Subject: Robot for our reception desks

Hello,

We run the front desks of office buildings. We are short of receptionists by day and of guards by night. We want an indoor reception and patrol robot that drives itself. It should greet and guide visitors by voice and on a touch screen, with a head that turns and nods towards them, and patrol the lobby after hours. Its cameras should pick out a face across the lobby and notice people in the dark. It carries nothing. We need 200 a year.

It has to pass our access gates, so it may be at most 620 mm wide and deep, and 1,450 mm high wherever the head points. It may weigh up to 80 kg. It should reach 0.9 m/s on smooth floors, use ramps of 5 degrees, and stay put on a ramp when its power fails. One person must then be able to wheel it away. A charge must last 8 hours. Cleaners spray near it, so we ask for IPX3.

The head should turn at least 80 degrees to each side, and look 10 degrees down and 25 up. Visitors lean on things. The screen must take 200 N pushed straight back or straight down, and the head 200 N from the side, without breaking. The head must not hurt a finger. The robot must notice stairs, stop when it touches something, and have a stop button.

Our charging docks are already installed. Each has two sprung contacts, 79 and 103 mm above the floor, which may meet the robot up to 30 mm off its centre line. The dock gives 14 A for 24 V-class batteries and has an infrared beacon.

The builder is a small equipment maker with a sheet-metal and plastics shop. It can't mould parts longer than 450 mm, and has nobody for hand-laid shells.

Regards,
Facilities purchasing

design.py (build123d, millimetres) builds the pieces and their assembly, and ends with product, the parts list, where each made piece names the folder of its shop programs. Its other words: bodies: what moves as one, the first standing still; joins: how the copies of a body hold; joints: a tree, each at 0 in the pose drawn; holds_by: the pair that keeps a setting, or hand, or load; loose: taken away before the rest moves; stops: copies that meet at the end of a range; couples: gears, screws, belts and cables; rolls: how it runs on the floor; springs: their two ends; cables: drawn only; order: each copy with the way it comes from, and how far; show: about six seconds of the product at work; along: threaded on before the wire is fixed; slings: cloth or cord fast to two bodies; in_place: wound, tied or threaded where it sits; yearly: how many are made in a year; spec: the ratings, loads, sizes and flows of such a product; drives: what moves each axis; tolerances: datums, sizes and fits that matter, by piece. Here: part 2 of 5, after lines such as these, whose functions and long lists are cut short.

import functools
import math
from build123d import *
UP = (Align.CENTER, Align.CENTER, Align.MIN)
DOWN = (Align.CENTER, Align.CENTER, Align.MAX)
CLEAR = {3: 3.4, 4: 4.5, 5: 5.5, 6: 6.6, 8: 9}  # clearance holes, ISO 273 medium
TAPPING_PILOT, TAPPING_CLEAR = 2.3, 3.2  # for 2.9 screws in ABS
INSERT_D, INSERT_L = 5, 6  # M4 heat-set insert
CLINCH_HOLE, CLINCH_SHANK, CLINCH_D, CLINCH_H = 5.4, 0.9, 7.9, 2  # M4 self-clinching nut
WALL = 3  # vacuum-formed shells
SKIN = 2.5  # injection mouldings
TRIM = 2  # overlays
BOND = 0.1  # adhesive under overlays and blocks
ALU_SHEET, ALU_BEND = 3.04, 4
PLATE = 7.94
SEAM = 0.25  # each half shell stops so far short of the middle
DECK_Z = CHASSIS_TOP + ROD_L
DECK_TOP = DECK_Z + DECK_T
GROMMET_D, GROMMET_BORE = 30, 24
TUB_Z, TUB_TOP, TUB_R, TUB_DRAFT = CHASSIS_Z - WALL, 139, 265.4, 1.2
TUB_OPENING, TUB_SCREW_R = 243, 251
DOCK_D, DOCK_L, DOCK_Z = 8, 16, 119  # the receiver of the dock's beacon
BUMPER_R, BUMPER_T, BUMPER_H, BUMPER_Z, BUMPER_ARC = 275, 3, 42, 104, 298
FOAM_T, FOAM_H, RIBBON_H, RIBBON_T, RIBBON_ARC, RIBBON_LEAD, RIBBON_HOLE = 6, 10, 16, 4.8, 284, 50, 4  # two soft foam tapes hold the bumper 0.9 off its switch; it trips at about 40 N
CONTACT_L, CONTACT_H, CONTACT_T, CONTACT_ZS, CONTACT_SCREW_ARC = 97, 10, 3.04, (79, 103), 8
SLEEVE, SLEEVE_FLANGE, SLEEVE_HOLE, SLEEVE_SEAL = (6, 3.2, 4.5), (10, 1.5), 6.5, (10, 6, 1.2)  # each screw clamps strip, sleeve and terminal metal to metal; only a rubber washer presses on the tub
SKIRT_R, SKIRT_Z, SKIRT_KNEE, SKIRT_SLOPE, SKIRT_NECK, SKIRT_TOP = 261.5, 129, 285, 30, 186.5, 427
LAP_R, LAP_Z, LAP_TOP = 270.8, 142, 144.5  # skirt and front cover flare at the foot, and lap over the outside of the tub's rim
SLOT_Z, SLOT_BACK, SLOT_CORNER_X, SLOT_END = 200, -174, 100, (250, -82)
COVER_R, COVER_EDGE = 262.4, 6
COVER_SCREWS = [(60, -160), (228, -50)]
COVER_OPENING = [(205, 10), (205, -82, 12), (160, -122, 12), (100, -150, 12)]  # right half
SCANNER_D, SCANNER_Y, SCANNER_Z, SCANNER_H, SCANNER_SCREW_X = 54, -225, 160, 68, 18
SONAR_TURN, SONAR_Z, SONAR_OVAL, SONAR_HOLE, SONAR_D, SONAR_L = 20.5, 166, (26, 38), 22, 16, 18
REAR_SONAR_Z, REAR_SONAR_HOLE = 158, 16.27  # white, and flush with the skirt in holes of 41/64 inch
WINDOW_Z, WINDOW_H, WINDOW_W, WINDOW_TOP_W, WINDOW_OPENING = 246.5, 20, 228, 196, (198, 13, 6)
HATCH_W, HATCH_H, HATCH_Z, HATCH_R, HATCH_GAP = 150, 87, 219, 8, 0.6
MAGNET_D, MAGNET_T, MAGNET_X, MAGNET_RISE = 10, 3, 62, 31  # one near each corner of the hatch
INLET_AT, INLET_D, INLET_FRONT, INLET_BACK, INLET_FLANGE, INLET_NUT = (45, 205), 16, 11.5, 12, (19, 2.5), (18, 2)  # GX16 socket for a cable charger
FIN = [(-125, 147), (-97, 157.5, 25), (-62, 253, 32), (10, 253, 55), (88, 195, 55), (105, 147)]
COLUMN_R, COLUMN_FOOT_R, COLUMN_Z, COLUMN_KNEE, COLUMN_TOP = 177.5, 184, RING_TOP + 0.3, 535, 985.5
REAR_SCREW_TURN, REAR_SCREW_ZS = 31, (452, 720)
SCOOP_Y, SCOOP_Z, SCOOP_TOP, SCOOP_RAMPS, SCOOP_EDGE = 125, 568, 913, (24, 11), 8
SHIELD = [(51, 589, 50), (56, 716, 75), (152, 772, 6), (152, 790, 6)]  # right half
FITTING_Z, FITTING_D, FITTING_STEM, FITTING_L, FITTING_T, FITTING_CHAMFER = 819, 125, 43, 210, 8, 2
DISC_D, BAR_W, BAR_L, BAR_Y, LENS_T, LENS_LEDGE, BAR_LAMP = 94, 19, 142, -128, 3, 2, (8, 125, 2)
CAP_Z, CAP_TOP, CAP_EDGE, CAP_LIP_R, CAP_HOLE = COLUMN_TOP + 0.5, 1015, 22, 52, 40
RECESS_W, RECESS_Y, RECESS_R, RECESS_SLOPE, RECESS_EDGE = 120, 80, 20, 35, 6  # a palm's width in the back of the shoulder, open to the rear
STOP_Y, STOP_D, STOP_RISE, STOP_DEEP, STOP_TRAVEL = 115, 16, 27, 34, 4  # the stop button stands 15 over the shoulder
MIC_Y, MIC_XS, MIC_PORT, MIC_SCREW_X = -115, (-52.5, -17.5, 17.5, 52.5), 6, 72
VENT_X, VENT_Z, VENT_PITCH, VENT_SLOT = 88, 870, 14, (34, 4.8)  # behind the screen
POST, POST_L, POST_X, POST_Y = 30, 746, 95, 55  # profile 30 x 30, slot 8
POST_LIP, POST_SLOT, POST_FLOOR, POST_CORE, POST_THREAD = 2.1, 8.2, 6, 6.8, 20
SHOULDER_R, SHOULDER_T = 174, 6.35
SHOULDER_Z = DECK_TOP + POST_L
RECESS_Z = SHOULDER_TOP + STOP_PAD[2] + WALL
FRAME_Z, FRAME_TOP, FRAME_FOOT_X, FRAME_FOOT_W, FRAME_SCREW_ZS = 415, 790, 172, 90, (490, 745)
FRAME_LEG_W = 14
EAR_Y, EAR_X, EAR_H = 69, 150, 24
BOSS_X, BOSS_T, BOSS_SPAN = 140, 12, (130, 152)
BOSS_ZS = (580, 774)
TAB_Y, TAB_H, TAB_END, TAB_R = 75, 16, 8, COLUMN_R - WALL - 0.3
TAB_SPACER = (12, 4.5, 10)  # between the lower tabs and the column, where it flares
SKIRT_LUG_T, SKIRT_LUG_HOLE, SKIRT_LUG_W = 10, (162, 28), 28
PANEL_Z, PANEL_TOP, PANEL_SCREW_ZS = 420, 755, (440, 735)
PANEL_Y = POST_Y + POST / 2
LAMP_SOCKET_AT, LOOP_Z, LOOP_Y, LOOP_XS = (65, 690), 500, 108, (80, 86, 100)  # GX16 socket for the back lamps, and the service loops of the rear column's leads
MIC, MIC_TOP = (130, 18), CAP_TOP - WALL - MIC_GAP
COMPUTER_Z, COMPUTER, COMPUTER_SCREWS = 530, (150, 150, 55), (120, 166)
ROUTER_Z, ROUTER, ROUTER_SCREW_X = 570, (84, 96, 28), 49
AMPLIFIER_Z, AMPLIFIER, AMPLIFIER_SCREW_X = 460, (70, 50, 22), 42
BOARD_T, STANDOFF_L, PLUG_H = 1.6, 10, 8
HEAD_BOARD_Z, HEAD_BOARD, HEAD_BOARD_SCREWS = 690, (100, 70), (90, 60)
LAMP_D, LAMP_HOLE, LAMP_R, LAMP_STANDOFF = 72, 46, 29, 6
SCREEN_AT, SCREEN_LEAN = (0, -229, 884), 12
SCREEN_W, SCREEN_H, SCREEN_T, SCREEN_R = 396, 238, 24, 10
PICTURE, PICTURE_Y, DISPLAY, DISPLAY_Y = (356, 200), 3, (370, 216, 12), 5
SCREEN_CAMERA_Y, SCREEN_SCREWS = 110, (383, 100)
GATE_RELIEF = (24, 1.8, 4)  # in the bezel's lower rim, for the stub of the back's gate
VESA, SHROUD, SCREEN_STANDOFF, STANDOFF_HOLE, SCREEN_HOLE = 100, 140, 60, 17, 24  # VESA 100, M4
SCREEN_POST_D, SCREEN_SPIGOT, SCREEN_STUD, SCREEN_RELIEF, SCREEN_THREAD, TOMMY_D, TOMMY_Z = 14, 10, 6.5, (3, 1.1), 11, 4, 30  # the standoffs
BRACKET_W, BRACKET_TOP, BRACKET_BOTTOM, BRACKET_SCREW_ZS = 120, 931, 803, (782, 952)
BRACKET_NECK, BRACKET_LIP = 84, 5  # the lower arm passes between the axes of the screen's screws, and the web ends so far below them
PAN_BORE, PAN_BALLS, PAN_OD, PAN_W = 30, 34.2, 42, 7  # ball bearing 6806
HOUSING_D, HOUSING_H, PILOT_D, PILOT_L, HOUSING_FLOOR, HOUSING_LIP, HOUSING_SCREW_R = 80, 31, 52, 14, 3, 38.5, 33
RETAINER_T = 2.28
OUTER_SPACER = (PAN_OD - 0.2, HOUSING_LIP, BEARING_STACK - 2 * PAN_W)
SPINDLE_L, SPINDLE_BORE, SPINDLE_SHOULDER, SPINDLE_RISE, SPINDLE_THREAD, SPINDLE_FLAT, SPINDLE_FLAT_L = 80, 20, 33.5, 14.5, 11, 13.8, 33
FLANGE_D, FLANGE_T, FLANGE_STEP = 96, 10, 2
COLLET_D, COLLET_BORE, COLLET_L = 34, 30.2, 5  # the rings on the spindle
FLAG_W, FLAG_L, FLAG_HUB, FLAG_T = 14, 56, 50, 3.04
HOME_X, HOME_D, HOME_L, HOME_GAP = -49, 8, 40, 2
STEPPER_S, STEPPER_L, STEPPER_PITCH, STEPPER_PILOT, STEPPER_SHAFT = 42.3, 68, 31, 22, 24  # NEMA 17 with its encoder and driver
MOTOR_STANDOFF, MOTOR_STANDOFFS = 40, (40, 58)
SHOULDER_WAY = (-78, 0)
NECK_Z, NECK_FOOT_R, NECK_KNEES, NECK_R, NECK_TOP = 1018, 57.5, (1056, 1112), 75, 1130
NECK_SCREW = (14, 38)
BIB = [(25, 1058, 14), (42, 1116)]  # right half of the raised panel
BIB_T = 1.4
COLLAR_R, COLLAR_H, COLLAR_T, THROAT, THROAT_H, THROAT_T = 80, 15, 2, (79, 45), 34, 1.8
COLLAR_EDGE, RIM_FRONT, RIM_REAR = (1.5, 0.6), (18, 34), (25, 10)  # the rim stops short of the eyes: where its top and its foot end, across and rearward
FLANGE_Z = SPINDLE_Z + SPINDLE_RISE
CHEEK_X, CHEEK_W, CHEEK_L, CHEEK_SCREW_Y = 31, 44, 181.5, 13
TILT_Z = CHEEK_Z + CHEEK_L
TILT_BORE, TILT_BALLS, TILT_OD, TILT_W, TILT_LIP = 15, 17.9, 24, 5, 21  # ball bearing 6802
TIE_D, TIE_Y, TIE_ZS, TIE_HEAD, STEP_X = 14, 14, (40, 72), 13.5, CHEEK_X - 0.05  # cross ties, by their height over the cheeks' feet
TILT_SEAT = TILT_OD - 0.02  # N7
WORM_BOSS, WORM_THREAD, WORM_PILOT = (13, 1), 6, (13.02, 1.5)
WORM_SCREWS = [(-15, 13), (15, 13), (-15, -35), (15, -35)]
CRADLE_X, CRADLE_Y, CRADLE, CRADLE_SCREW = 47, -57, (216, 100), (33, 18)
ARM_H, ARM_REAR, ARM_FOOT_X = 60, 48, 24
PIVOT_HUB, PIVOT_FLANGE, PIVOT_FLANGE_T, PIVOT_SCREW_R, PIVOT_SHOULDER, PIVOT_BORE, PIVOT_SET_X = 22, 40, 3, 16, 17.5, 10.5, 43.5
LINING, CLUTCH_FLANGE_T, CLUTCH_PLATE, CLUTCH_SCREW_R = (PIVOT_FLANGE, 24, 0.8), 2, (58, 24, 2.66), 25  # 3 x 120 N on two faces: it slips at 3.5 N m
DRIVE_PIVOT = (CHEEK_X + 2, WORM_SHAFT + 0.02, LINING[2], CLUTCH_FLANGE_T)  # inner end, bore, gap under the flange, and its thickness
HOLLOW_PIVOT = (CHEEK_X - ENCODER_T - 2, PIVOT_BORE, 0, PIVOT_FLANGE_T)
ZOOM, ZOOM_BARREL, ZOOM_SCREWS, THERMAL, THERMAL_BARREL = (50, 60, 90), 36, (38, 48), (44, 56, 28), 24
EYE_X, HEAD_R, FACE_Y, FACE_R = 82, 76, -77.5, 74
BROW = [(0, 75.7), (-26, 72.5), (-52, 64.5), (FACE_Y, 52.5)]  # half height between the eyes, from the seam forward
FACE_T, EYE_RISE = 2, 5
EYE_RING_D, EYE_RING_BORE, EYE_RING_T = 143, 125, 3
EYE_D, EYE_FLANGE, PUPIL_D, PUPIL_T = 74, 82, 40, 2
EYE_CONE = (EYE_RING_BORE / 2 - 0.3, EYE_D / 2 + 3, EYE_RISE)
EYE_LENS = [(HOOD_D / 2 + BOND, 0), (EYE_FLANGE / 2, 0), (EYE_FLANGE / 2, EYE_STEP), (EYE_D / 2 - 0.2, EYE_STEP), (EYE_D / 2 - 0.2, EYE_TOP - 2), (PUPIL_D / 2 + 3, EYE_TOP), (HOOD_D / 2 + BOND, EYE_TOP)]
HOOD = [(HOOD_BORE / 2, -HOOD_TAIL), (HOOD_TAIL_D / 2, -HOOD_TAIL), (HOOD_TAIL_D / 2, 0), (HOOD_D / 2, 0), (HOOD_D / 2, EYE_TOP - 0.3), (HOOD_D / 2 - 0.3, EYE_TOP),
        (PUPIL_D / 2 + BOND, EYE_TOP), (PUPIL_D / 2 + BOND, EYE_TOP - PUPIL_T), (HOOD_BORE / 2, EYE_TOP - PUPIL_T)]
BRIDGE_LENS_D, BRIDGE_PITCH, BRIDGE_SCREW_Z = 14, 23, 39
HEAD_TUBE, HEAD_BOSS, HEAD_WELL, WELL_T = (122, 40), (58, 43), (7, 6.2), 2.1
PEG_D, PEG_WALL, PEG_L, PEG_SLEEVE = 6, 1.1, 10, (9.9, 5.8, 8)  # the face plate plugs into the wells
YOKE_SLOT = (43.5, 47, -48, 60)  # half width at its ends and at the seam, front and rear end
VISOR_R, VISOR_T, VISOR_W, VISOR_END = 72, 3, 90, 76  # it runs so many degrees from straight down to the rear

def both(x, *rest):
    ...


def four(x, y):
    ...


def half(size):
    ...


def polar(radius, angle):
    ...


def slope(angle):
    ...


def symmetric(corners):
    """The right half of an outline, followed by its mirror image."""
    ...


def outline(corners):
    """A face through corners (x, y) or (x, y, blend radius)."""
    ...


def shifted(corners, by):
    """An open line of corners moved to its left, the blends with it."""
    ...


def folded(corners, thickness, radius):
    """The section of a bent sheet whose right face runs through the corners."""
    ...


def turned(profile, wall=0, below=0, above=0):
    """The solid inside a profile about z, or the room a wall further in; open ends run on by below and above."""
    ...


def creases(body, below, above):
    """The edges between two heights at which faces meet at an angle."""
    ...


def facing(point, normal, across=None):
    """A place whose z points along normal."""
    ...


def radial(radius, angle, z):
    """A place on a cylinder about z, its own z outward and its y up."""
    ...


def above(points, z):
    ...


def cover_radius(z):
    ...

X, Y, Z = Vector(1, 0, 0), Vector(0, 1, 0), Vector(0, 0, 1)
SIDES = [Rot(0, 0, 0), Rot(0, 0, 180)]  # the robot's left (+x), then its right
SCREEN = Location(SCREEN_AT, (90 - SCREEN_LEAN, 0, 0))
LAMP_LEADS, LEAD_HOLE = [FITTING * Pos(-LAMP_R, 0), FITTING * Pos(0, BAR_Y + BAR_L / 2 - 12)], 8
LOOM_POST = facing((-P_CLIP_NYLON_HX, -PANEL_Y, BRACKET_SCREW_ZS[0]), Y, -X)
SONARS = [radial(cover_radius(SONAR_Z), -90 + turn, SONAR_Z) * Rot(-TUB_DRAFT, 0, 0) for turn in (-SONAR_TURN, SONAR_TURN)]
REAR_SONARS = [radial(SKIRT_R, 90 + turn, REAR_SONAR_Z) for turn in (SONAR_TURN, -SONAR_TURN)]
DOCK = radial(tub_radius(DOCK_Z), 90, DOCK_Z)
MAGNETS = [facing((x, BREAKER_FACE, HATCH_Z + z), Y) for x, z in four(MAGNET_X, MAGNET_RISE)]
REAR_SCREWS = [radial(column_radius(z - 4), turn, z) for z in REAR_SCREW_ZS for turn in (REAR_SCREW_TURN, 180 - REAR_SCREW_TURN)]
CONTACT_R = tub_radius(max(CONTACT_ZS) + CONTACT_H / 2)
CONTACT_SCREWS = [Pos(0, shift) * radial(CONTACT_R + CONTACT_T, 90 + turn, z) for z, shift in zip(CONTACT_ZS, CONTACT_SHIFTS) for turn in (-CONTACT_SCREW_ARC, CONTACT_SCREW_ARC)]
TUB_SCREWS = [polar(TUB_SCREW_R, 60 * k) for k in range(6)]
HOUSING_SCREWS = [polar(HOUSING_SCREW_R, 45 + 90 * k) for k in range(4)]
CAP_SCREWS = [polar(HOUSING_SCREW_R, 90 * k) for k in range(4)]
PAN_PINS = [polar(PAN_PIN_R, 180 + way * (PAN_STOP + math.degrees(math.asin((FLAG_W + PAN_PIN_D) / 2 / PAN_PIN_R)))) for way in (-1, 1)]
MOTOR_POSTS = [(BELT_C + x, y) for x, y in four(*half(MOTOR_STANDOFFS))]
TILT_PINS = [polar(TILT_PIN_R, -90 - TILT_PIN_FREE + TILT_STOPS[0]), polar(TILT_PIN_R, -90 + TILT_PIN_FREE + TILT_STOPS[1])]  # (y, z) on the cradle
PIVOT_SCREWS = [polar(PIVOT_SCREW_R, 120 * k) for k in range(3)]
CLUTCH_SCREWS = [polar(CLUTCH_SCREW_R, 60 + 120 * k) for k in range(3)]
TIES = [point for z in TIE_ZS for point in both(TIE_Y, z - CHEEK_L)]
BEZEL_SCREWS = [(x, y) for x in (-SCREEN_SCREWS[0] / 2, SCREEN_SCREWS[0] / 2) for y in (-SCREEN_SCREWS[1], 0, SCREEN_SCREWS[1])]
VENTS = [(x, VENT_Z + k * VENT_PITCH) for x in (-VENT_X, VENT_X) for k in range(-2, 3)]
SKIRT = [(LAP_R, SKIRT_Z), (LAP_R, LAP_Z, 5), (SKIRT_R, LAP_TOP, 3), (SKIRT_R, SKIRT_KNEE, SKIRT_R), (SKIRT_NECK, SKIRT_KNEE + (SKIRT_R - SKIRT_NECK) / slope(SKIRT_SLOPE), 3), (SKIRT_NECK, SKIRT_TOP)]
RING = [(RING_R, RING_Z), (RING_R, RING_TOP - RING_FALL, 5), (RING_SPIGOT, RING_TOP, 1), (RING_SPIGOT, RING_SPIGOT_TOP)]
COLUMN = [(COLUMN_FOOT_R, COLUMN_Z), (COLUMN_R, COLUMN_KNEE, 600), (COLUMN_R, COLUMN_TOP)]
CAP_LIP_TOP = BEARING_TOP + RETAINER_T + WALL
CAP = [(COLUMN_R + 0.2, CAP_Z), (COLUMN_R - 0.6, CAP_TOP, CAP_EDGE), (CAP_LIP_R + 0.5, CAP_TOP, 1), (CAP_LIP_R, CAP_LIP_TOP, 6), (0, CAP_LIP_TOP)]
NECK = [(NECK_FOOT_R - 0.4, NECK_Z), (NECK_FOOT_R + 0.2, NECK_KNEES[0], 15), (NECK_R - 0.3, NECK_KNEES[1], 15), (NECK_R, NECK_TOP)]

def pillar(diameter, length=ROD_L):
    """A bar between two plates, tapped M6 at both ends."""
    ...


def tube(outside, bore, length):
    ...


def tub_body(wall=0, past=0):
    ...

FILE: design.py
def make_base_tub():
    with BuildPart() as tub:
        add(tub_body())
        add(tub_body(WALL, 1), mode=Mode.SUBTRACT)
        Cylinder(TUB_OPENING, TUB_TOP, align=UP, mode=Mode.SUBTRACT)
        with Locations(*TUB_SCREWS):
            Cylinder(CLEAR[4] / 2, TUB_TOP, align=UP, mode=Mode.SUBTRACT)
        with Locations(*CONTACT_SCREWS):
            Hole(SLEEVE_HOLE / 2, 10)
        with Locations(radial(CONTACT_R + CONTACT_T, RIBBON_LEAD, BUMPER_Z)):
            Hole(RIBBON_HOLE / 2, 10)
        with Locations(DOCK):
            Cylinder(DOCK_D / 2 + BOND, 4 * WALL, mode=Mode.SUBTRACT)
    return tub.part


def band(radius, thickness, height, arc):
    """A strip rolled about z, its middle toward -y."""
    with BuildPart() as strip:
        with BuildSketch(Plane(Vector(), (*polar(1, -90 - arc / 2), 0), (*polar(1, -180 - arc / 2), 0))):
            with Locations((radius + thickness / 2, 0)):
                Rectangle(thickness, height)
        revolve(axis=Axis.Z, revolution_arc=arc)
    return strip.part


def make_bumper():
    with BuildPart() as ends:
        with Locations(*[radial(BUMPER_R, -90 + way * BUMPER_ARC / 2, 0) for way in (-1, 1)]):
            Cylinder(BUMPER_H / 2 - 0.01, 20)
        add(band(BUMPER_R - BUMPER_T, BUMPER_T, BUMPER_H, BUMPER_ARC + 20), mode=Mode.INTERSECT)
    with BuildPart() as bumper:
        add(band(BUMPER_R - BUMPER_T, BUMPER_T, BUMPER_H, BUMPER_ARC))
        add(ends.part)
    return bumper.part


def make_charging_strip():
    with BuildPart() as strip:
        add(band(CONTACT_R, CONTACT_T, CONTACT_H, math.degrees(CONTACT_L / CONTACT_R)))
        with Locations(*[radial(CONTACT_R + CONTACT_T, -90 + turn, 0) for turn in (-CONTACT_SCREW_ARC, CONTACT_SCREW_ARC)]):
            CounterSinkHole(CLEAR[3] / 2, 3.4, 5, 90)
    return strip.part


def make_contact_sleeve():
    """Its end bears on the strip's back, and carries the charging current through the tub"""
    outside, bore, length = SLEEVE
    with BuildPart() as sleeve:
        Cylinder(outside / 2, length, align=UP)
        chamfer(sleeve.edges().group_by(Axis.Z)[0], 0.3)
        with Locations((0, 0, length)):
            Cylinder(SLEEVE_FLANGE[0] / 2, SLEEVE_FLANGE[1], align=UP)
        Hole(bore / 2)
    return sleeve.part


@functools.cache
def cover_body(wall=0, below=0):
    """A drum whose top is the floor of the scanner's slot, and a step behind the slot that reaches the deck."""
    foot, far = SKIRT_Z - below, 2 * COVER_R
    lean = (SLOT_END[1] - SLOT_BACK) / (SLOT_END[0] - SLOT_CORNER_X)
    back = symmetric([(far, SLOT_BACK + (far - SLOT_CORNER_X) * lean), (SLOT_CORNER_X, SLOT_BACK, 60)])[::-1]
    with BuildPart() as step:
        for z in (SLOT_Z - 20, DECK_Z):
            add(Pos(0, 0, z) * outline(shifted(back, wall + (z - SLOT_Z) * slope(3)) + [(far, far), (-far, far)]))
        loft(ruled=True)
        add(turned([(cover_radius(SLOT_Z - 20) - 0.4, SLOT_Z - 20), (cover_radius(DECK_Z) - 0.4, DECK_Z)], wall, above=-wall), mode=Mode.INTERSECT)
        fillet([e for e in step.edges() if e.bounding_box().size.Z > 20 and e.center().Y < -20 and abs(e.center().X) > 2 * SLOT_CORNER_X], 14 - wall)
        fillet(step.faces().sort_by(Axis.Z)[-1].edges(), COVER_EDGE - 1 - wall)
    with BuildPart() as body:
        add(turned([(LAP_R, foot), (LAP_R, LAP_Z, 5), (cover_radius(LAP_TOP), LAP_TOP, 3), (cover_radius(SLOT_Z), SLOT_Z, COVER_EDGE), (0, SLOT_Z)], wall))
        add(step.part)
    return body.part


def make_base_cover():
    with BuildPart() as cover:
        add(cover_body())
        add(cover_body(WALL, 1), mode=Mode.SUBTRACT)
        split(bisect_by=Plane.XZ.offset(SEAM))
        extrude(Pos(0, 0, DECK_Z - 10) * outline(symmetric(COVER_OPENING)), 20, mode=Mode.SUBTRACT)
        with Locations((0, SCANNER_Y, SLOT_Z)):
            Hole(SCANNER_D / 2 + 1.5, 10)
        with Locations(*[p for at in COVER_SCREWS for p in both(*at, DECK_Z)]):
            Hole(CLEAR[4] / 2, 10)
        with Locations(*SONARS):
            Cylinder(SONAR_HOLE / 2, 16, mode=Mode.SUBTRACT)
    return cover.part


def make_sonar_horn():
    """An oval mouth on a barrel that holds the transducer."""
    with BuildPart() as horn:
        with BuildSketch():
            SlotOverall(SONAR_OVAL[1], SONAR_OVAL[0], rotation=90)
        extrude(amount=1.8)
        fillet(horn.edges().group_by(Axis.Z)[-1], 0.8)
        Cylinder(SONAR_HOLE / 2 - BOND, 14, align=DOWN)
        with BuildSketch():
            Circle(SONAR_D / 2 + 0.05)
        extrude(amount=20, both=True, mode=Mode.SUBTRACT)
        with BuildSketch(Plane.XY.offset(1)):
            SlotOverall(SONAR_OVAL[1] - 5, SONAR_OVAL[0] - 5, rotation=90)
        extrude(amount=2, mode=Mode.SUBTRACT)
    return horn.part


def skirt_shell(outside=0, inside=WALL):
    """The skirt's wall, or a layer between two depths under its surface."""
    with BuildPart() as shell:
        add(turned(SKIRT, outside))
        add(turned(SKIRT, inside, 1, 1), mode=Mode.SUBTRACT)
    return shell.part


def make_front_skirt():
    with BuildPart() as skirt:
        add(skirt_shell())
        split(bisect_by=Plane.XZ.offset(SEAM))
        split(bisect_by=Plane.XY.offset(DECK_Z + 0.3))
        with BuildSketch(Plane.XZ):
            with Locations((0, WINDOW_Z)):
                RectangleRounded(*WINDOW_OPENING)  # behind the window
        extrude(amount=SKIRT_R + 5, mode=Mode.SUBTRACT)
    return skirt.part


def make_rear_skirt():
    with BuildPart() as skirt:
        add(skirt_shell())
        split(bisect_by=Plane.XZ.offset(-SEAM), keep=Keep.BOTTOM)
        with BuildSketch(Plane.XZ):
            with Locations((0, HATCH_Z)):
                RectangleRounded(HATCH_W, HATCH_H, HATCH_R)
        extrude(amount=-SKIRT_R - 5, mode=Mode.SUBTRACT)
        with Locations(*REAR_SONARS):
            Hole(REAR_SONAR_HOLE / 2, 2 * WALL)
    return skirt.part


def make_sensor_window():
    low, high = WINDOW_Z - WINDOW_H / 2, WINDOW_Z + WINDOW_H / 2
    with BuildPart() as window:
        extrude(Plane.XZ * outline(symmetric([(WINDOW_W / 2 + 3, low, 2), (WINDOW_TOP_W / 2, high, 10)])), SKIRT_R + 5)
        add(skirt_shell(-BOND - TRIM, -BOND), mode=Mode.INTERSECT)
    return window.part


def make_hatch():
    with BuildPart() as hatch:
        with BuildSketch(Plane.XZ):
            with Locations((0, HATCH_Z)):
                RectangleRounded(HATCH_W - 2 * HATCH_GAP, HATCH_H - 2 * HATCH_GAP, HATCH_R - HATCH_GAP)
            with Locations((0, HATCH_Z - HATCH_H / 2)):
                SlotOverall(24, 7, mode=Mode.SUBTRACT)  # for a fingernail
        extrude(amount=-SKIRT_R - 5)
        add(skirt_shell(WALL - SKIN + 0.5, WALL + 0.5), mode=Mode.INTERSECT)
        with BuildPart(mode=Mode.PRIVATE) as posts:  # hollow posts carry the magnets
            with Locations(*MAGNETS):
                Cone(MAGNET_D / 2 + 1.6, MAGNET_D / 2 + 1.9, 22, align=UP)
                Cone(MAGNET_D / 2 - 0.6, MAGNET_D / 2 - 0.9, 22, align=UP, mode=Mode.SUBTRACT)
                Cylinder(MAGNET_D / 2 + 0.05, MAGNET_T, align=UP, mode=Mode.SUBTRACT)
            add(turned(SKIRT, SKIN), mode=Mode.INTERSECT)
        add(posts.part)
    return hatch.part


def make_left_fin():
    """Drawn facing +y; it lies on the skirt FIN_TURN round from the back."""
    with BuildPart() as fin:
        extrude(Plane.XZ * outline(FIN), -SKIRT_R - 5)
        add(skirt_shell(-BOND - TRIM, -BOND), mode=Mode.INTERSECT)
    return fin.part


def make_right_fin():
    with BuildPart() as fin:
        add(mirror(make_left_fin(), Plane.YZ, mode=Mode.PRIVATE))
    return fin.part


def make_skirt_lug():
    """Bonded inside the skirt's neck"""
    x, y = SKIRT_LUG_HOLE
    with BuildPart() as lug:
        with BuildSketch():
            with Locations((x - 10, y)):
                RectangleRounded(50, SKIRT_LUG_W, 5, align=(Align.MIN, Align.CENTER))
            Circle(SKIRT_NECK - WALL - BOND / 2, mode=Mode.INTERSECT)
            with Locations((x, y)):
                Circle(CLEAR[5] / 2, mode=Mode.SUBTRACT)
        extrude(amount=SKIRT_LUG_T / 2, both=True)
    return lug.part


def make_waist_ring():
    """One half. Each is bonded to its skirt and comes off with it; the joint lies in the shells' seam"""
    with BuildPart() as ring:
        add(turned(RING))
        add(turned(RING, WALL, 1, 1), mode=Mode.SUBTRACT)
        split(bisect_by=Plane.XZ.offset(-SEAM), keep=Keep.BOTTOM)
    return ring.part


# ---------------------------------------------------------------- column frame

def post_section():
    face, under = POST / 2, POST / 2 - POST_LIP
    groove = outline(symmetric([(4, POST_FLOOR, 0.5), (8.25, 10.2, 0.5), (8.25, under, 0.4), (POST_SLOT / 2, under, 0.4), (POST_SLOT / 2, face + 1)]))
    with BuildSketch() as section:
        RectangleRounded(POST, POST, 2)
        Circle(POST_CORE / 2, mode=Mode.SUBTRACT)
        with PolarLocations(0, 4):
            add(groove, mode=Mode.SUBTRACT)
    return section.sketch


def make_post():
    with BuildPart() as post:
        extrude(post_section(), POST_L)
        with Locations(facing((0, 0, 0), -Z), Pos(0, 0, POST_L)):
            Hole(4, POST_THREAD)
    return post.part


def make_left_side_frame():
    """Ties two posts together; its legs stand on the deck and set its height. Its foot carries the skirt, its ears the column's front, its tabs the column's rear."""
    web, bend = POST_X + POST / 2, ALU_BEND + ALU_SHEET
    with BuildPart() as frame:
        with BuildSketch(Plane.YZ.offset(web)):
            with Locations((0, FRAME_Z + bend)):
                Rectangle(2 * (EAR_Y - bend), FRAME_TOP - FRAME_Z - bend, align=(Align.CENTER, Align.MIN))
            with Locations(*both(EAR_Y - bend - FRAME_LEG_W / 2, DECK_TOP)):
                Rectangle(FRAME_LEG_W, FRAME_TOP - DECK_TOP, align=(Align.CENTER, Align.MIN))
            with Locations((0, (FRAME_Z + FRAME_TOP) / 2)):
                with GridLocations(0, 110, 1, 3):
                    RectangleRounded(60, 80, 15, mode=Mode.SUBTRACT)
        extrude(amount=ALU_SHEET)
        extrude(Plane.XZ * folded([(web, FRAME_Z + 20), (web, FRAME_Z), (FRAME_FOOT_X, FRAME_Z)], ALU_SHEET, ALU_BEND), FRAME_FOOT_W / 2, both=True)
        for z in BOSS_ZS:
            extrude(Pos(0, 0, z) * folded([(web, -POST_Y), (web, -EAR_Y), (EAR_X, -EAR_Y)], ALU_SHEET, ALU_BEND), EAR_H / 2, both=True)
            with Locations(facing((BOSS_X, -EAR_Y, z), -Y)):
                Hole(CLEAR[4] / 2, 5)
        for z in REAR_SCREW_ZS:
            seat = radial(TAB_R - ALU_SHEET, REAR_SCREW_TURN, z)
            end = (seat * Pos(TAB_END, 0)).position
            extrude(Pos(0, 0, z) * folded([(end.X, end.Y), (end.X + (end.Y - TAB_Y) * slope(REAR_SCREW_TURN), TAB_Y), (web, TAB_Y), (web, POST_Y)], ALU_SHEET, ALU_BEND), TAB_H / 2, both=True)
            with Locations(seat):
                Hole(CLINCH_HOLE / 2, 4)
        with Locations(*[facing((web + ALU_SHEET, y, z), X) for y in (-POST_Y, POST_Y) for z in FRAME_SCREW_ZS]):
            Hole(CLEAR[5] / 2, 5)
        with Locations(*[(SKIRT_LUG_HOLE[0], way * SKIRT_LUG_HOLE[1], FRAME_Z + ALU_SHEET) for way in (-1, 1)]):
            Hole(CLINCH_HOLE / 2, 5)
    return frame.part


def make_right_side_frame():
    with BuildPart() as frame:
        add(mirror(make_left_side_frame(), Plane.YZ, mode=Mode.PRIVATE))
    return frame.part


def make_electronics_panel():
    at = lambda z, points: [(x, z + y) for x, y in points]
    with BuildPart() as panel:
        with BuildSketch():
            with Locations((0, PANEL_Z)):
                RectangleRounded(2 * POST_X + POST, PANEL_TOP - PANEL_Z, 6, align=(Align.CENTER, Align.MIN))
        extrude(amount=-ALU_SHEET)
        tapped = at(HEAD_BOARD_Z, four(*half(HEAD_BOARD_SCREWS))) + both(ROUTER_SCREW_X, ROUTER_Z) + both(AMPLIFIER_SCREW_X, AMPLIFIER_Z)
        for d, points in ((CLEAR[5], [p for z in PANEL_SCREW_ZS for p in both(POST_X, z)]), (CLINCH_HOLE, at(COMPUTER_Z, four(*half(COMPUTER_SCREWS)))), (3, tapped), (INLET_D + 0.2, [LAMP_SOCKET_AT])):
            with Locations(*points):
                Hole(d / 2)
    return panel.part


def make_screen_bracket():
    """A leaning web for the screen's standoffs, on two arms that cross the front posts. Its two tabs meet the shoulder plate and set its height."""
    web, lip = ((SCREEN * Pos(0, y, -SCREEN_T - SCREEN_STANDOFF)).position for y in (0, -VESA / 2 - BRACKET_LIP))
    post, reach = -PANEL_Y - ALU_SHEET, lambda z: web.Y + (z - web.Z) * slope(SCREEN_LEAN)
    low, high = BRACKET_SCREW_ZS
    line = [(post, high), (post, BRACKET_TOP), (reach(BRACKET_TOP), BRACKET_TOP), (reach(BRACKET_BOTTOM), BRACKET_BOTTOM), (post, BRACKET_BOTTOM), (post, low)]
    with BuildPart() as bracket:
        extrude(Plane.YZ * folded(line, ALU_SHEET, ALU_BEND), BRACKET_NECK / 2, both=True)
        extrude(Plane.YZ * folded([*line[:3], (lip.Y, lip.Z)], ALU_SHEET, ALU_BEND), BRACKET_W / 2, both=True)
        with BuildSketch(Plane.XZ.offset(PANEL_Y)):
            with Locations((0, low), (0, high)):
                RectangleRounded(2 * POST_X + POST, 24, 5)
            with Locations(*both(POST_X, high)):
                Rectangle(POST / 2, SHOULDER_Z - high, align=(Align.CENTER, Align.MIN))
            with Locations(*both(POST_X, low), *both(POST_X, high)):
                Circle(CLEAR[5] / 2, mode=Mode.SUBTRACT)
        extrude(amount=ALU_SHEET)
        with Locations(LOOM_POST):
            Hole(CLEAR[4] / 2, 5)
        with Locations(SCREEN * Pos(0, 0, -SCREEN_T - SCREEN_STANDOFF)):
            Hole(18, 5)
            with GridLocations(VESA, VESA, 2, 2):
                Hole(CLEAR[4] / 2, 5)
    return bracket.part


def make_shoulder_plate():
    with BuildPart() as plate:
        with BuildSketch():
            Circle(SHOULDER_R)
            with Locations((0, MIC_Y)):
                RectangleRounded(MIC[0] + 1, MIC[1] + 1, 3, mode=Mode.SUBTRACT)  # the microphones go in from below
        extrude(amount=SHOULDER_T)
        for d, points in ((PILOT_D + 0.3, [(0, 0)]), (CLEAR[5], HOUSING_SCREWS), (CLEAR[8], four(POST_X, POST_Y)), (34, [(0, STOP_Y)]), (GROMMET_D, [SHOULDER_WAY]), (HOME_D, [(HOME_X, 0)]),
                          (5, MOTOR_POSTS + PAN_PINS), (4, both(MIC_SCREW_X, MIC_Y))):
            with Locations(*points):
                Hole(d / 2)
    return plate.part


def make_shell_boss():
    """Bonded inside the front of the column; it takes an insert."""
    with BuildPart() as boss:
        with BuildSketch():
            with Locations((BOSS_SPAN[0], EAR_Y)):
                Rectangle(BOSS_SPAN[1] - BOSS_SPAN[0], COLUMN_R, align=Align.MIN)
            Circle(COLUMN_R - WALL - BOND / 2, mode=Mode.INTERSECT)
        extrude(amount=BOSS_T / 2, both=True)
        with Locations(facing((BOSS_X, EAR_Y, 0), -Y)):
            Hole(INSERT_D / 2, INSERT_L + 3)
    return boss.part


def make_tab_spacer():
    """Bonded inside the rear of the column, whose slope it follows; it leaves with that shell."""
    with BuildPart() as spacer:
        add(tube(*TAB_SPACER))
        add(radial(TAB_R, REAR_SCREW_TURN, REAR_SCREW_ZS[0]).inverse() * turned(COLUMN, WALL + BOND / 2), mode=Mode.INTERSECT)
    return spacer.part


# ---------------------------------------------------------------- column shells

def make_front_column():
    with BuildPart() as shell:
        add(turned(COLUMN))
        add(turned(COLUMN, WALL, 1, 1), mode=Mode.SUBTRACT)
        split(bisect_by=Plane.XZ.offset(SEAM))
        with BuildSketch(Plane.XZ):
            with Locations(*VENTS):
                SlotOverall(*VENT_SLOT)
        extrude(amount=COLUMN_R + 5, mode=Mode.SUBTRACT)
        with Locations(SCREEN):  # for the screen's standoffs and cables
            Hole(SCREEN_HOLE / 2, 100)
            with GridLocations(VESA, VESA, 2, 2):
                Hole(STANDOFF_HOLE / 2, 100)
    return shell.part


@functools.cache
def scooped_column(wall=0, past=0):
    far = 2 * COLUMN_R - SCOOP_Y
    low, high = SCOOP_RAMPS
    line = shifted([(far, SCOOP_Z - low), (SCOOP_Y, SCOOP_Z + low, 12), (SCOOP_Y, SCOOP_TOP - high, 12), (far, SCOOP_TOP + high)], wall)
    with BuildPart() as body:
        add(turned(COLUMN, wall, past, past))
        extrude(Plane.YZ * outline(line), COLUMN_FOOT_R, both=True, mode=Mode.SUBTRACT)
        fillet([e for e in body.edges(Select.LAST) if e.center().Y > SCOOP_Y - 5 and math.hypot(e.center().X, e.center().Y) > COLUMN_R - wall - 0.5], SCOOP_EDGE - wall)
    return body.part


def make_rear_column():
    with BuildPart() as shell:
        add(scooped_column())
        add(scooped_column(WALL, 1), mode=Mode.SUBTRACT)
        split(bisect_by=Plane.XZ.offset(-SEAM), keep=Keep.BOTTOM)
        with Locations(*REAR_SCREWS):
            Hole(CLEAR[4] / 2, 2 * WALL)
        with Locations(*LAMP_LEADS):
            Hole(LEAD_HOLE / 2, 10)  # the back lamps' leads
    return shell.part


def make_shield():
    with BuildPart() as pattern:
        extrude(Plane.XZ * outline(symmetric(SHIELD)), COLUMN_R + 5)
        Cylinder(COLUMN_R + BOND, COLUMN_TOP, align=UP, mode=Mode.INTERSECT)
    with BuildPart() as shield:
        thicken(pattern.faces().filter_by(GeomType.CYLINDER).sort_by(Axis.Y)[0], TRIM)
    return shield.part


def fitting_openings(less=0):
    with BuildSketch() as openings:
        Circle(DISC_D / 2 - less)
        with Locations((0, BAR_Y)):
            SlotOverall(BAR_L - 2 * less, BAR_W - 2 * less, rotation=90)
    return openings.sketch


def make_back_fitting():
    """The frame of the status lamp on the back."""
    with BuildPart() as frame:
        with BuildSketch() as keyhole:
            Circle(FITTING_D / 2)
            with Locations((0, -FITTING_L / 2)):
                SlotOverall(FITTING_L, FITTING_STEM, rotation=90)
            fillet([v for v in keyhole.vertices() if -FITTING_D / 2 < v.Y < -FITTING_D / 4], 10)
        extrude(amount=FITTING_T)
        chamfer(frame.edges().group_by(Axis.Z)[-1], FITTING_CHAMFER)
        extrude(fitting_openings(LENS_LEDGE), FITTING_T, mode=Mode.SUBTRACT)
        extrude(Pos(0, 0, FITTING_T - LENS_T) * fitting_openings(), LENS_T, mode=Mode.SUBTRACT)
    return frame.part


def make_back_disc():
    with BuildPart() as lens:
        extrude(fitting_openings(0.2).faces().sort_by(Axis.Y)[-1], LENS_T)
    return lens.part


def make_back_bar():
    with BuildPart() as lens:
        extrude(fitting_openings(0.2).faces().sort_by(Axis.Y)[0], LENS_T)
    return lens.part


@functools.cache
def cap_body(wall=0, below=0):
    with BuildPart() as recess:
        for z in (RECESS_Z - wall, CAP_TOP + 2):
            grow = (z - RECESS_Z) * slope(RECESS_SLOPE) + wall * math.hypot(1, slope(RECESS_SLOPE))
            with BuildSketch(Plane.XY.offset(z)):
                with Locations((0, COLUMN_R)):
                    RectangleRounded(RECESS_W + 2 * grow, 2 * (COLUMN_R - RECESS_Y + grow), RECESS_R + grow)
        loft(ruled=True)
        fillet(recess.edges().group_by(Axis.Z)[0], 4 + wall)
    with BuildPart() as body:
        add(turned(CAP, wall, below))
        add(recess.part, mode=Mode.SUBTRACT)
        fillet(creases(body.part, CAP_Z + 1, CAP_TOP + 1), RECESS_EDGE - wall)
    return body.part


def make_shoulder_cap():
    with BuildPart() as cap:
        add(cap_body())
        add(cap_body(WALL, 1), mode=Mode.SUBTRACT)
        for d, points in ((CAP_HOLE, [(0, 0)]), (CLEAR[4], CAP_SCREWS), (STOP_D + 0.2, [(0, STOP_Y)]), (MIC_PORT, [(x, MIC_Y) for x in MIC_XS])):
            with Locations(*[(x, y, CAP_LIP_TOP) for x, y in points]):
                Hole(d / 2)
    return cap.part


# ---------------------------------------------------------------- screen

def bezel_body(wall=0, past=0):
    with BuildPart() as body:
        for z in (-SCREEN_T - past, -wall):
            less = wall + (z + SCREEN_T) * slope(1)
            with BuildSketch(Plane.XY.offset(z)):
                RectangleRounded(SCREEN_W - 2 * less, SCREEN_H - 2 * less, SCREEN_R - less)
        loft(ruled=True)
        fillet(body.edges().group_by(Axis.Z)[-1], SKIN + 0.8 - wall)
    return body.part

def make_screen_bezel():
    with BuildPart() as bezel:
        add(bezel_body())
        add(bezel_body(SKIN, 1), mode=Mode.SUBTRACT)
        with Locations(*[(x, y, SKIN - SCREEN_T) for x, y in BEZEL_SCREWS]):  # bosses, each tied to the wall
            Cone(2.8, 3, SCREEN_T - 2 * SKIN + 0.5, align=UP)
        for x, y in BEZEL_SCREWS:
            with BuildSketch(Plane.XY.offset(SKIN + 1 - SCREEN_T)):
                with Locations((x + math.copysign(3.4, x), y)):
                    Rectangle(3, 1.3)
            extrude(amount=SCREEN_T - 2 * SKIN - 0.5, taper=-0.5)
        with Locations(*[(x, y, SKIN - SCREEN_T) for x, y in BEZEL_SCREWS]):
            Cone(TAPPING_PILOT / 2 + 0.05, TAPPING_PILOT / 2 - 0.12, SCREEN_T - 2 * SKIN - 0.5, align=UP, mode=Mode.SUBTRACT)
        with BuildSketch():
            with Locations((0, PICTURE_Y)):
                RectangleRounded(*PICTURE, 2)
            with Locations((0, SCREEN_CAMERA_Y)):
                Circle(2.5)
        extrude(amount=-SKIN, mode=Mode.SUBTRACT)
        with BuildSketch(Plane.XY.offset(-SCREEN_T)):
            with Locations((0, SKIN - SCREEN_H / 2)):
                Rectangle(*GATE_RELIEF[:2])
        extrude(amount=GATE_RELIEF[2], taper=2, mode=Mode.SUBTRACT)
    return bezel.part


def make_screen_back():
    """A panel inside the bezel's rim, and a shroud that closes the gap to the column"""
    less, deep = SKIN + 0.3, 70
    with BuildPart() as shroud:
        for sign, mode in ((1, Mode.ADD), (-1, Mode.SUBTRACT)):
            for z, wall in ((-SCREEN_T, 2.6), (-SCREEN_T - deep, 2.6 - 2 * deep * slope(0.55))):
                with BuildSketch(Plane.XY.offset(z)):
                    RectangleRounded(SHROUD + sign * wall, SHROUD + sign * wall, 18 + sign * wall / 2)
            loft(ruled=True, mode=mode)
        with Locations(SCREEN.inverse()):
            Cylinder(COLUMN_R + 1, CAP_TOP, align=UP, mode=Mode.SUBTRACT)
    with BuildPart() as back:
        with BuildSketch(Plane.XY.offset(-SCREEN_T)):
            RectangleRounded(SCREEN_W - 2 * less, SCREEN_H - 2 * less, SCREEN_R - less)
            RectangleRounded(44, 30, 6, mode=Mode.SUBTRACT)
            with GridLocations(VESA, VESA, 2, 2):
                Circle(SCREEN_SPIGOT / 2 + 0.3, mode=Mode.SUBTRACT)
            with Locations(*BEZEL_SCREWS):
                Circle(TAPPING_CLEAR / 2, mode=Mode.SUBTRACT)
        extrude(amount=SKIN)
        add(shroud.part)
    return back.part


def make_screen_standoff():
    """Its spigot passes through the screen's back and seats on the display's metal; a pin in the cross hole tightens it"""
    with BuildPart() as post:
        Cylinder(SCREEN_POST_D / 2, SCREEN_STANDOFF, align=UP)
        chamfer(post.edges().group_by(Axis.Z)[-1], 0.3)
        Cylinder(SCREEN_SPIGOT / 2, SKIN, align=DOWN)
        Cylinder(2, SKIN + SCREEN_STUD, align=DOWN)
        chamfer(post.edges().group_by(Axis.Z)[0], 0.4)
        with Locations((0, 0, -SKIN - SCREEN_RELIEF[1])):
            add(tube(SCREEN_SPIGOT, *SCREEN_RELIEF), mode=Mode.SUBTRACT)
        with Locations((0, 0, SCREEN_STANDOFF)):
            Hole(2, SCREEN_THREAD)
            Hole(1.65, SCREEN_THREAD + 3)
        with Locations(facing((0, 0, TOMMY_Z), X)):
            Hole(TOMMY_D / 2)
    return post.part


# ---------------------------------------------------------------- pan unit

def make_pan_housing():
    """Both bearings go in from above, into one bore of 42 H7."""
    with BuildPart() as housing:
        Cylinder(HOUSING_D / 2, HOUSING_H, align=UP)
        Cylinder(PILOT_D / 2, PILOT_L, align=DOWN)
        chamfer(housing.edges().group_by(Axis.Z)[0] + housing.edges().group_by(Axis.Z)[-1], 0.5)
        with Locations((0, 0, HOUSING_H)):
            Hole(HOUSING_LIP / 2)
            CounterSinkHole(PAN_OD / 2, PAN_OD / 2 + 0.5, HOUSING_H + PILOT_L - HOUSING_FLOOR, 90)
        with Locations(*[facing((x, y, 0), -Z) for x, y in HOUSING_SCREWS]):
            Hole(2.5, 11)
            Hole(2.1, 14)
        with Locations(*[(x, y, HOUSING_H) for x, y in CAP_SCREWS]):
            Hole(2, 10)
            Hole(1.65, 13)
    return housing.part


def make_bearing_spacer():
    return tube(*OUTER_SPACER)


def make_inner_spacer():
    """As long as the outer one, so that the nut clamps the inner rings and doesn't load the balls."""
    return tube(COLLET_D, COLLET_BORE, OUTER_SPACER[2])


def make_pulley_spacer():
    return tube(COLLET_D, COLLET_BORE, COLLET_L)


def make_bearing_retainer():
    with BuildPart() as ring:
        add(tube(HOUSING_D, HOUSING_LIP, RETAINER_T))
        with Locations(*CAP_SCREWS):
            Hole(CLEAR[4] / 2)
    return ring.part


def make_pan_spindle():
    """Hollow for the head's cables. z = 0 bears on the upper bearing; the flat drives pulley and flag; the end is M30 x 1.5."""
    top = SPINDLE_RISE + FLANGE_T
    with BuildPart() as spindle:
        Cylinder(PAN_BORE / 2 - 0.005, SPINDLE_L, align=DOWN)
        Cylinder(SPINDLE_SHOULDER / 2, SPINDLE_RISE, align=UP)
        with Locations((0, 0, SPINDLE_RISE)):
            Cylinder(FLANGE_D / 2, FLANGE_T, align=UP)
        chamfer(spindle.edges().group_by(Axis.Z)[0], 1)
        with Locations((0, 0, top)):
            CounterSinkHole(SPINDLE_BORE / 2, SPINDLE_BORE / 2 + 1, counter_sink_angle=90)
        with Locations((0, SPINDLE_FLAT, -SPINDLE_L)):
            Box(PAN_BORE, 5, SPINDLE_FLAT_L, align=(Align.CENTER, Align.MIN, Align.MIN), mode=Mode.SUBTRACT)
        with Locations(*[side * Pos(STEP_X, 0, top) for side in SIDES]):  # these steps centre the yoke
            Box(FLANGE_D, FLANGE_D, FLANGE_STEP, align=(Align.MIN, Align.CENTER, Align.MAX), mode=Mode.SUBTRACT)
        for d, points in ((CLEAR[4], four(CHEEK_X + PLATE / 2, CHEEK_SCREW_Y)), (4, four(*NECK_SCREW))):
            with Locations(*[(x, y, top) for x, y in points]):
                Hole(d / 2, FLANGE_T)
    return spindle.part


def make_stop_flag():
    """Meets the stop pins, and passes the home switch when the head looks ahead."""
    with BuildPart() as flag:
        with BuildSketch():
            Circle(FLAG_HUB / 2)
            RectangleRounded(FLAG_L, FLAG_W, 2, align=(Align.MAX, Align.CENTER))
            Circle(PAN_BORE / 2 + 0.15, mode=Mode.SUBTRACT)
            with Locations((0, SPINDLE_FLAT + 0.1)):
                Rectangle(PAN_BORE / 2, 3, align=(Align.CENTER, Align.MIN))
        extrude(amount=FLAG_T)
    return flag.part


def make_motor_plate():
    """NEMA 17 face. The slots let the motor slide to tension the belt."""
    with BuildPart() as plate:
        with BuildSketch():
            RectangleRounded(MOTOR_STANDOFFS[0] + 20, MOTOR_STANDOFFS[1] + 14, 5)
            Circle(STEPPER_PILOT / 2 + 0.15, mode=Mode.SUBTRACT)
            with GridLocations(STEPPER_PITCH, STEPPER_PITCH, 2, 2):
                Circle(CLEAR[3] / 2, mode=Mode.SUBTRACT)
            with GridLocations(*MOTOR_STANDOFFS, 2, 2):
                SlotCenterToCenter(4, CLEAR[5], mode=Mode.SUBTRACT)
        extrude(amount=ALU_SHEET)
    return plate.part


# ---------------------------------------------------------------- neck

def make_neck():
    floor = FLANGE_Z - SKIN
    with BuildPart() as bib:
        add(turned([(NECK_FOOT_R + 0.2 + BIB_T, NECK_KNEES[0]), (NECK_R - 0.6, NECK_KNEES[1])]))
        extrude(Plane.XZ * outline(symmetric(BIB)), NECK_R + 5, mode=Mode.INTERSECT)
    with BuildPart() as neck:
        add(turned(NECK))
        add(bib.part)
        add(turned(NECK, SKIN, NECK_Z - FLANGE_Z, 1), mode=Mode.SUBTRACT)
        with Locations((0, 0, NECK_Z)):  # the foot overlaps the shoulder's lip
            Cone(NECK_FOOT_R - SKIN, NECK_FOOT_R - SKIN - 0.25, floor - NECK_Z, align=UP, mode=Mode.SUBTRACT)
        for d, points in ((CAP_HOLE, [(0, 0)]), (8.5, four(CHEEK_X + PLATE / 2, CHEEK_SCREW_Y)), (CLEAR[4], four(*NECK_SCREW))):
            with Locations(*[(x, y, FLANGE_Z) for x, y in points]):
                Hole(d / 2, SKIN)
    return neck.part


def throat(wall=0):
    with BuildPart() as body:
        for z, grow in ((0, wall + THROAT_H * slope(0.6)), (THROAT_H, wall)):
            with BuildSketch(Plane.XY.offset(z)):
                RectangleRounded(THROAT[0] + 2 * grow, THROAT[1] + 2 * grow, 1 + grow)
        loft(ruled=True)
    return body.part


def make_collar():
    """A rim round the neck's top, and a throat that rises into the head and keeps spray from the yoke. Under the eyes it is flat, with a bevelled edge, so that no thin wall meets a finger."""
    t, spigot, rim = COLLAR_T, NECK_R - SKIN - 0.15, COLLAR_R - COLLAR_EDGE[0] - 0.1
    section = [(0, 0), (spigot - 1.6, 0), (spigot - 1.5, -4), (spigot - 0.1, -4), (spigot, 0), (COLLAR_R, 0), (COLLAR_R - 0.03, t - COLLAR_EDGE[1]), (COLLAR_R - COLLAR_EDGE[0], t), (0, t)]
    with BuildPart() as walls:
        extrude(Plane.XZ * outline(symmetric([(RIM_FRONT[1], t), (RIM_FRONT[0], COLLAR_H)])), COLLAR_R)
        extrude(Plane.YZ * outline([(RIM_REAR[1], t), (COLLAR_R, t), (COLLAR_R, COLLAR_H), (RIM_REAR[0], COLLAR_H)]), COLLAR_R, both=True)
        revolve(Plane.XZ * outline([(rim, t), (rim - 0.2, COLLAR_H), (rim - t + 0.1, COLLAR_H), (rim - t - 0.1, t)]), Axis.Z, mode=Mode.INTERSECT)
    with BuildPart() as collar:
        revolve(Plane.XZ * outline(section), Axis.Z)
        add(walls.part)
        add(throat(THROAT_T))
        add(throat(), mode=Mode.SUBTRACT)
    return collar.part


def make_visor():
    """About the tilt axis. Bonded to the back of the throat, it closes the slot in the head's back at every tilt."""
    top = NECK_TOP + THROAT_H - TILT_Z
    wall = lambda z: THROAT[1] / 2 + THROAT_T + (top - z) * slope(0.6) + BOND / 2
    with BuildPart() as visor:
        with BuildSketch(Plane.YZ):
            Circle(VISOR_R)
            add(outline([(wall(top), top), (wall(-VISOR_R), -VISOR_R), (VISOR_R, -VISOR_R), polar(2 * VISOR_R, VISOR_END - 90), polar(VISOR_R / 2, VISOR_END - 90)]), mode=Mode.INTERSECT)
            with BuildSketch(Plane.YZ, mode=Mode.PRIVATE) as room:
                Circle(VISOR_R - VISOR_T)
                with Locations((0, top)):
                    Rectangle(2 * VISOR_R, VISOR_R, align=(Align.CENTER, Align.MAX), mode=Mode.SUBTRACT)
            add(room.sketch_local, mode=Mode.SUBTRACT)
        extrude(amount=VISOR_W / 2, both=True)
    return visor.part


# ---------------------------------------------------------------- tilt unit

def cheek(lip):
    """About the tilt axis, z outward; lip is the bore at its inner face."""
    with BuildPart() as plate:
        with BuildSketch():
            RectangleRounded(CHEEK_W, CHEEK_W, 9)
            Rectangle(CHEEK_W, CHEEK_L, align=(Align.CENTER, Align.MAX))
        extrude(amount=PLATE)
        with Locations((0, 0, PLATE)):
            Hole(lip / 2)
            Hole(TILT_LIP / 2, PLATE - WORM_PILOT[1])
            CounterSinkHole(TILT_SEAT / 2, TILT_SEAT / 2 + 0.3, TILT_W, 90)
        with Locations(*WORM_SCREWS):
            Hole(CLEAR[4] / 2)
        with Locations(*above(TIES, PLATE)):
            CounterSinkHole(CLEAR[6] / 2, TIE_HEAD / 2, counter_sink_angle=90)
        with Locations(*[facing((x, -CHEEK_L, PLATE / 2), -Y) for x in (-CHEEK_SCREW_Y, CHEEK_SCREW_Y)]):
            Hole(2, 11)
            Hole(1.65, 14)
    return plate.part


def make_drive_cheek():
    """Its pilot is bored with the bearing's seat, and centres the worm gear motor."""
    return cheek(WORM_PILOT[0])


def make_yoke_cheek():
    """Carries the encoder's reader."""
    return cheek(TILT_LIP)


def make_yoke_tie():
    return pillar(TIE_D, 2 * CHEEK_X)


def pivot_steps(inner_end, bore, gap, flange):
    """Diameter, from and to, measured from the yoke's middle: journal, shoulder for the inner ring, hub in the cradle's arm, flange."""
    seat, under = CHEEK_X + PLATE, CRADLE_X + ALU_SHEET + gap
    return [(TILT_BORE - 0.01, inner_end, seat + 0.05), (PIVOT_SHOULDER, seat + 0.05, seat + 1), (PIVOT_HUB, seat + 1, under), (PIVOT_FLANGE, under, under + flange)]


def pivot(sizes):
    with BuildPart() as piece:
        for d, start, end in pivot_steps(*sizes):
            with Locations((0, 0, start)):
                Cylinder(d / 2, end - start, align=UP)
        chamfer(piece.edges().group_by(Axis.Z)[0], 0.5)
        Hole(sizes[1] / 2, 2 * CRADLE_X)
    return piece.part


def make_drive_pivot():
    """Its flange is the disc of a slip clutch: a hand can turn the head, and the worm takes no more than its own torque."""
    with BuildPart() as piece:
        add(pivot(DRIVE_PIVOT))
        with Locations(facing((0, PIVOT_HUB / 2, PIVOT_SET_X), Y)):
            Hole(2, PIVOT_HUB / 2)  # the set screw bears on the shaft's flat
    return piece.part


def make_hollow_pivot():
    with BuildPart() as piece:
        add(pivot(HOLLOW_PIVOT))
        with Locations(*above(PIVOT_SCREWS, CRADLE_X + ALU_SHEET + PIVOT_FLANGE_T)):
            Hole(CLEAR[3] / 2, PIVOT_FLANGE_T)
    return piece.part


def make_clutch_plate():
    with BuildPart() as plate:
        add(tube(*CLUTCH_PLATE))
        with Locations(*CLUTCH_SCREWS):
            Hole(2)
    return plate.part


def make_cradle_arm():
    """The left one, about the tilt axis; turned over, it is the right one."""
    with BuildPart() as arm:
        extrude(folded([(ARM_FOOT_X, CRADLE_Y), (CRADLE_X + ALU_SHEET, CRADLE_Y), (CRADLE_X + ALU_SHEET, ARM_REAR)], ALU_SHEET, ALU_BEND), ARM_H / 2, both=True)
        fillet(arm.edges().filter_by(Axis.X).group_by(Axis.Y)[-1], 12)
        for d, points in ((PIVOT_HUB + 0.2, [(0, 0)]), (3, PIVOT_SCREWS), (CLEAR[4], CLUTCH_SCREWS), (CLINCH_HOLE, [(y, -z) for y, z in TILT_PINS])):
            with Locations(*[facing((CRADLE_X + ALU_SHEET, y, z), X) for y, z in points]):
                Hole(d / 2, 4)
        with Locations(*[facing((CRADLE_SCREW[0], CRADLE_Y, z), -Y) for z in (-CRADLE_SCREW[1], CRADLE_SCREW[1])]):
            Hole(CLINCH_HOLE / 2, 4)
    return arm.part


def make_cradle_plate():
    """Carries cameras, lamps and the front shell; z is forward."""
    eyes = lambda points: [(eye + x, y) for eye in (-EYE_X, EYE_X) for x, y in points]
    with BuildPart() as plate:
        with BuildSketch():
            RectangleRounded(*CRADLE, 10)
        extrude(amount=-ALU_SHEET)
        for d, points in ((ZOOM_BARREL + 1, eyes([(0, 0)])), (16, [(0, 0)]), (CLEAR[3], eyes(four(*half(ZOOM_SCREWS))) + four(*HEAD_BOSS)), (CLEAR[4], four(*CRADLE_SCREW)),
                          (3, eyes([(0, -LAMP_R), (0, LAMP_R)]) + [(0, -BRIDGE_SCREW_Z), (0, BRIDGE_SCREW_Z)])):
            with Locations(*points):
                Hole(d / 2)
    return plate.part


# ---------------------------------------------------------------- head

def goggles(radius, waist):
    """Two eye circles, joined by arcs that dip to the waist."""
    blend = (EYE_X ** 2 + waist ** 2 - radius ** 2) / (2 * (radius - waist))
    x, y = EYE_X * blend / (radius + blend), (waist + blend) * radius / (radius + blend)
    arcs = [((x, -y), (EYE_X + radius, 0), (x, y)), ((x, y), (0, waist), (-x, y)), ((-x, y), (-EYE_X - radius, 0), (-x, -y)), ((-x, -y), (0, -waist), (x, -y))]
    return Face(Wire([Edge.make_three_point_arc(*arc) for arc in arcs]))


@functools.cache
def brow_body(wall=0):
    """The front of the head; with a wall, the room inside it."""
    with BuildPart() as body:
        for k, (y, waist) in enumerate(BROW):
            (y0, w0), (y1, w1) = BROW[max(k - 1, 0)], BROW[min(k + 1, len(BROW) - 1)]
            add(Plane.XZ.offset(-y) * goggles(HEAD_R + (FACE_R - HEAD_R) * y / FACE_Y - wall, waist - wall * math.hypot(1, (w1 - w0) / (y1 - y0) * bool(k))))
        loft()
        if wall:
            split(bisect_by=Plane.XZ.offset(-FACE_Y - wall), keep=Keep.BOTTOM)
    return body.part


def yoke_slot():
    narrow, wide, front, rear = YOKE_SLOT
    return Pos(0, 0, -HEAD_R / 2) * outline(symmetric([(narrow, front, 4), (wide, 0), (narrow, rear, 4)]))


def make_head_front():
    wall, plate = FACE_Y + SKIN, CRADLE_Y - ALU_SHEET
    with BuildPart() as shell:
        add(brow_body())
        add(brow_body(SKIN), mode=Mode.SUBTRACT)
        extrude(yoke_slot(), -HEAD_R, mode=Mode.SUBTRACT)
        with Locations(*[facing((x, wall, z), Y) for x, z in four(*HEAD_BOSS)]):  # for the cradle
            Cone(3.3, 3, plate - wall, align=UP)
            Cone(TAPPING_PILOT / 2 - 0.1, TAPPING_PILOT / 2 + 0.05, plate - wall, align=UP, mode=Mode.SUBTRACT)
        with Locations(*[facing((x, FACE_Y, z), Y) for x, z in four(*HEAD_TUBE)]):  # wells for the screws of the back, under the face plate
            Cone(*HEAD_WELL, -FACE_Y, align=UP)
            Cone(*(r - WELL_T for r in HEAD_WELL), -FACE_Y - SKIN, align=UP, mode=Mode.SUBTRACT)
            Cylinder(CLEAR[4] / 2, -FACE_Y, align=UP, mode=Mode.SUBTRACT)
        with BuildSketch(Plane.XZ.offset(-FACE_Y)):
            with Locations(*both(EYE_X, 0)):
                Circle(EYE_D / 2 - 2)
            with GridLocations(0, BRIDGE_PITCH, 1, 3):
                Circle(BRIDGE_LENS_D / 2)
        extrude(amount=-SKIN, mode=Mode.SUBTRACT)
    return shell.part


def capsule(radius):
    with BuildPart() as body:
        with BuildSketch():
            SlotCenterToCenter(2 * EYE_X, 2 * radius)
            split(bisect_by=Plane.XZ)
        revolve(axis=Axis.X)
    return body.part


def stadium_prism(y0, r0, y1, r1):
    with BuildPart() as prism:
        for y, r in ((y0, r0), (y1, r1)):
            with BuildSketch(Plane.XZ.offset(-y)):
                SlotCenterToCenter(2 * EYE_X, 2 * r)
        loft(ruled=True)
    return prism.part


def make_head_back():
    lip = BROW[0][1] - SKIN - 0.35
    with BuildPart() as room:
        add(stadium_prism(-5, lip - 1.1, HEAD_R, lip - 2.5))
        with Locations(*[facing((x, 0, z), Y) for x, z in four(*HEAD_TUBE)]):  # bosses for inserts
            Cone(4.3, 5, HEAD_R, align=UP, mode=Mode.SUBTRACT)
            Cylinder(INSERT_D / 2, INSERT_L + 1, align=UP)
            Cone(INSERT_D / 2 - 0.05, INSERT_D / 2 - 0.55, 52, align=UP)
        add(capsule(HEAD_R - SKIN), mode=Mode.INTERSECT)
    with BuildPart() as shell:
        add(capsule(HEAD_R))
        split(bisect_by=Plane.XZ, keep=Keep.BOTTOM)
        add(stadium_prism(-3, lip - 0.05, 0, lip))  # the lip that centres it in the front
        add(stadium_prism(-4, lip - 1.12, 0, lip - 1.19), mode=Mode.SUBTRACT)
        add(room.part, mode=Mode.SUBTRACT)
        extrude(yoke_slot(), -HEAD_R, mode=Mode.SUBTRACT)
    return shell.part


def make_face_plate():
    with BuildPart() as face:
        extrude(goggles(FACE_R - 0.4, BROW[-1][1] - 0.6), FACE_T, dir=Z)
        with Locations(*both(EYE_X, 0, FACE_T)):
            Cone(*EYE_CONE, align=UP)
        with Locations(*both(EYE_X, 0, 0)):
            Cone(*EYE_CONE, align=UP, mode=Mode.SUBTRACT)
            Hole(EYE_D / 2, 10)
        with GridLocations(0, BRIDGE_PITCH, 1, 3):
            Hole(BRIDGE_LENS_D / 2)
        with Locations(*above(four(*HEAD_TUBE), FACE_T + 0.4)):  # hollow pegs
            Cone(PEG_D / 2 - 0.06, PEG_D / 2 + 0.06, PEG_L + FACE_T, align=DOWN)
        with Locations(*above(four(*HEAD_TUBE), FACE_T / 2)):
            Cone(PEG_D / 2 - PEG_WALL + 0.1, PEG_D / 2 - PEG_WALL - 0.02, PEG_L + FACE_T, align=DOWN, mode=Mode.SUBTRACT)
    return face.part


def make_eye_ring():
    inner, outer = EYE_RING_BORE / 2, EYE_RING_D / 2
    with BuildPart() as ring:
        revolve(Plane.XZ * outline([(inner, 0), (outer, 0), (outer - 0.3, EYE_RING_T, 2.4), (inner + 0.3, EYE_RING_T, 2.4)]), Axis.Z)
    return ring.part


def make_eye_lens():
    """The lamps light it from behind. Its flange lies under the face plate, and the camera's hood sits in its middle."""
    with BuildPart() as lens:
        revolve(Plane.XZ * outline(EYE_LENS), Axis.Z)
    return lens.part


def make_lens_hood():
    """Matt black. It holds the camera's window, and keeps the light of the eye from the window's edge and from the camera."""
    with BuildPart() as hood:
        revolve(Plane.XZ * outline(HOOD), Axis.Z)
    return hood.part


# ---------------------------------------------------------------- circuit boards

def bare_board(shape, screws):
    with BuildPart() as board:
        extrude(shape, BOARD_T)
        with Locations(*screws):
            Hole(1.6)
    return board.part
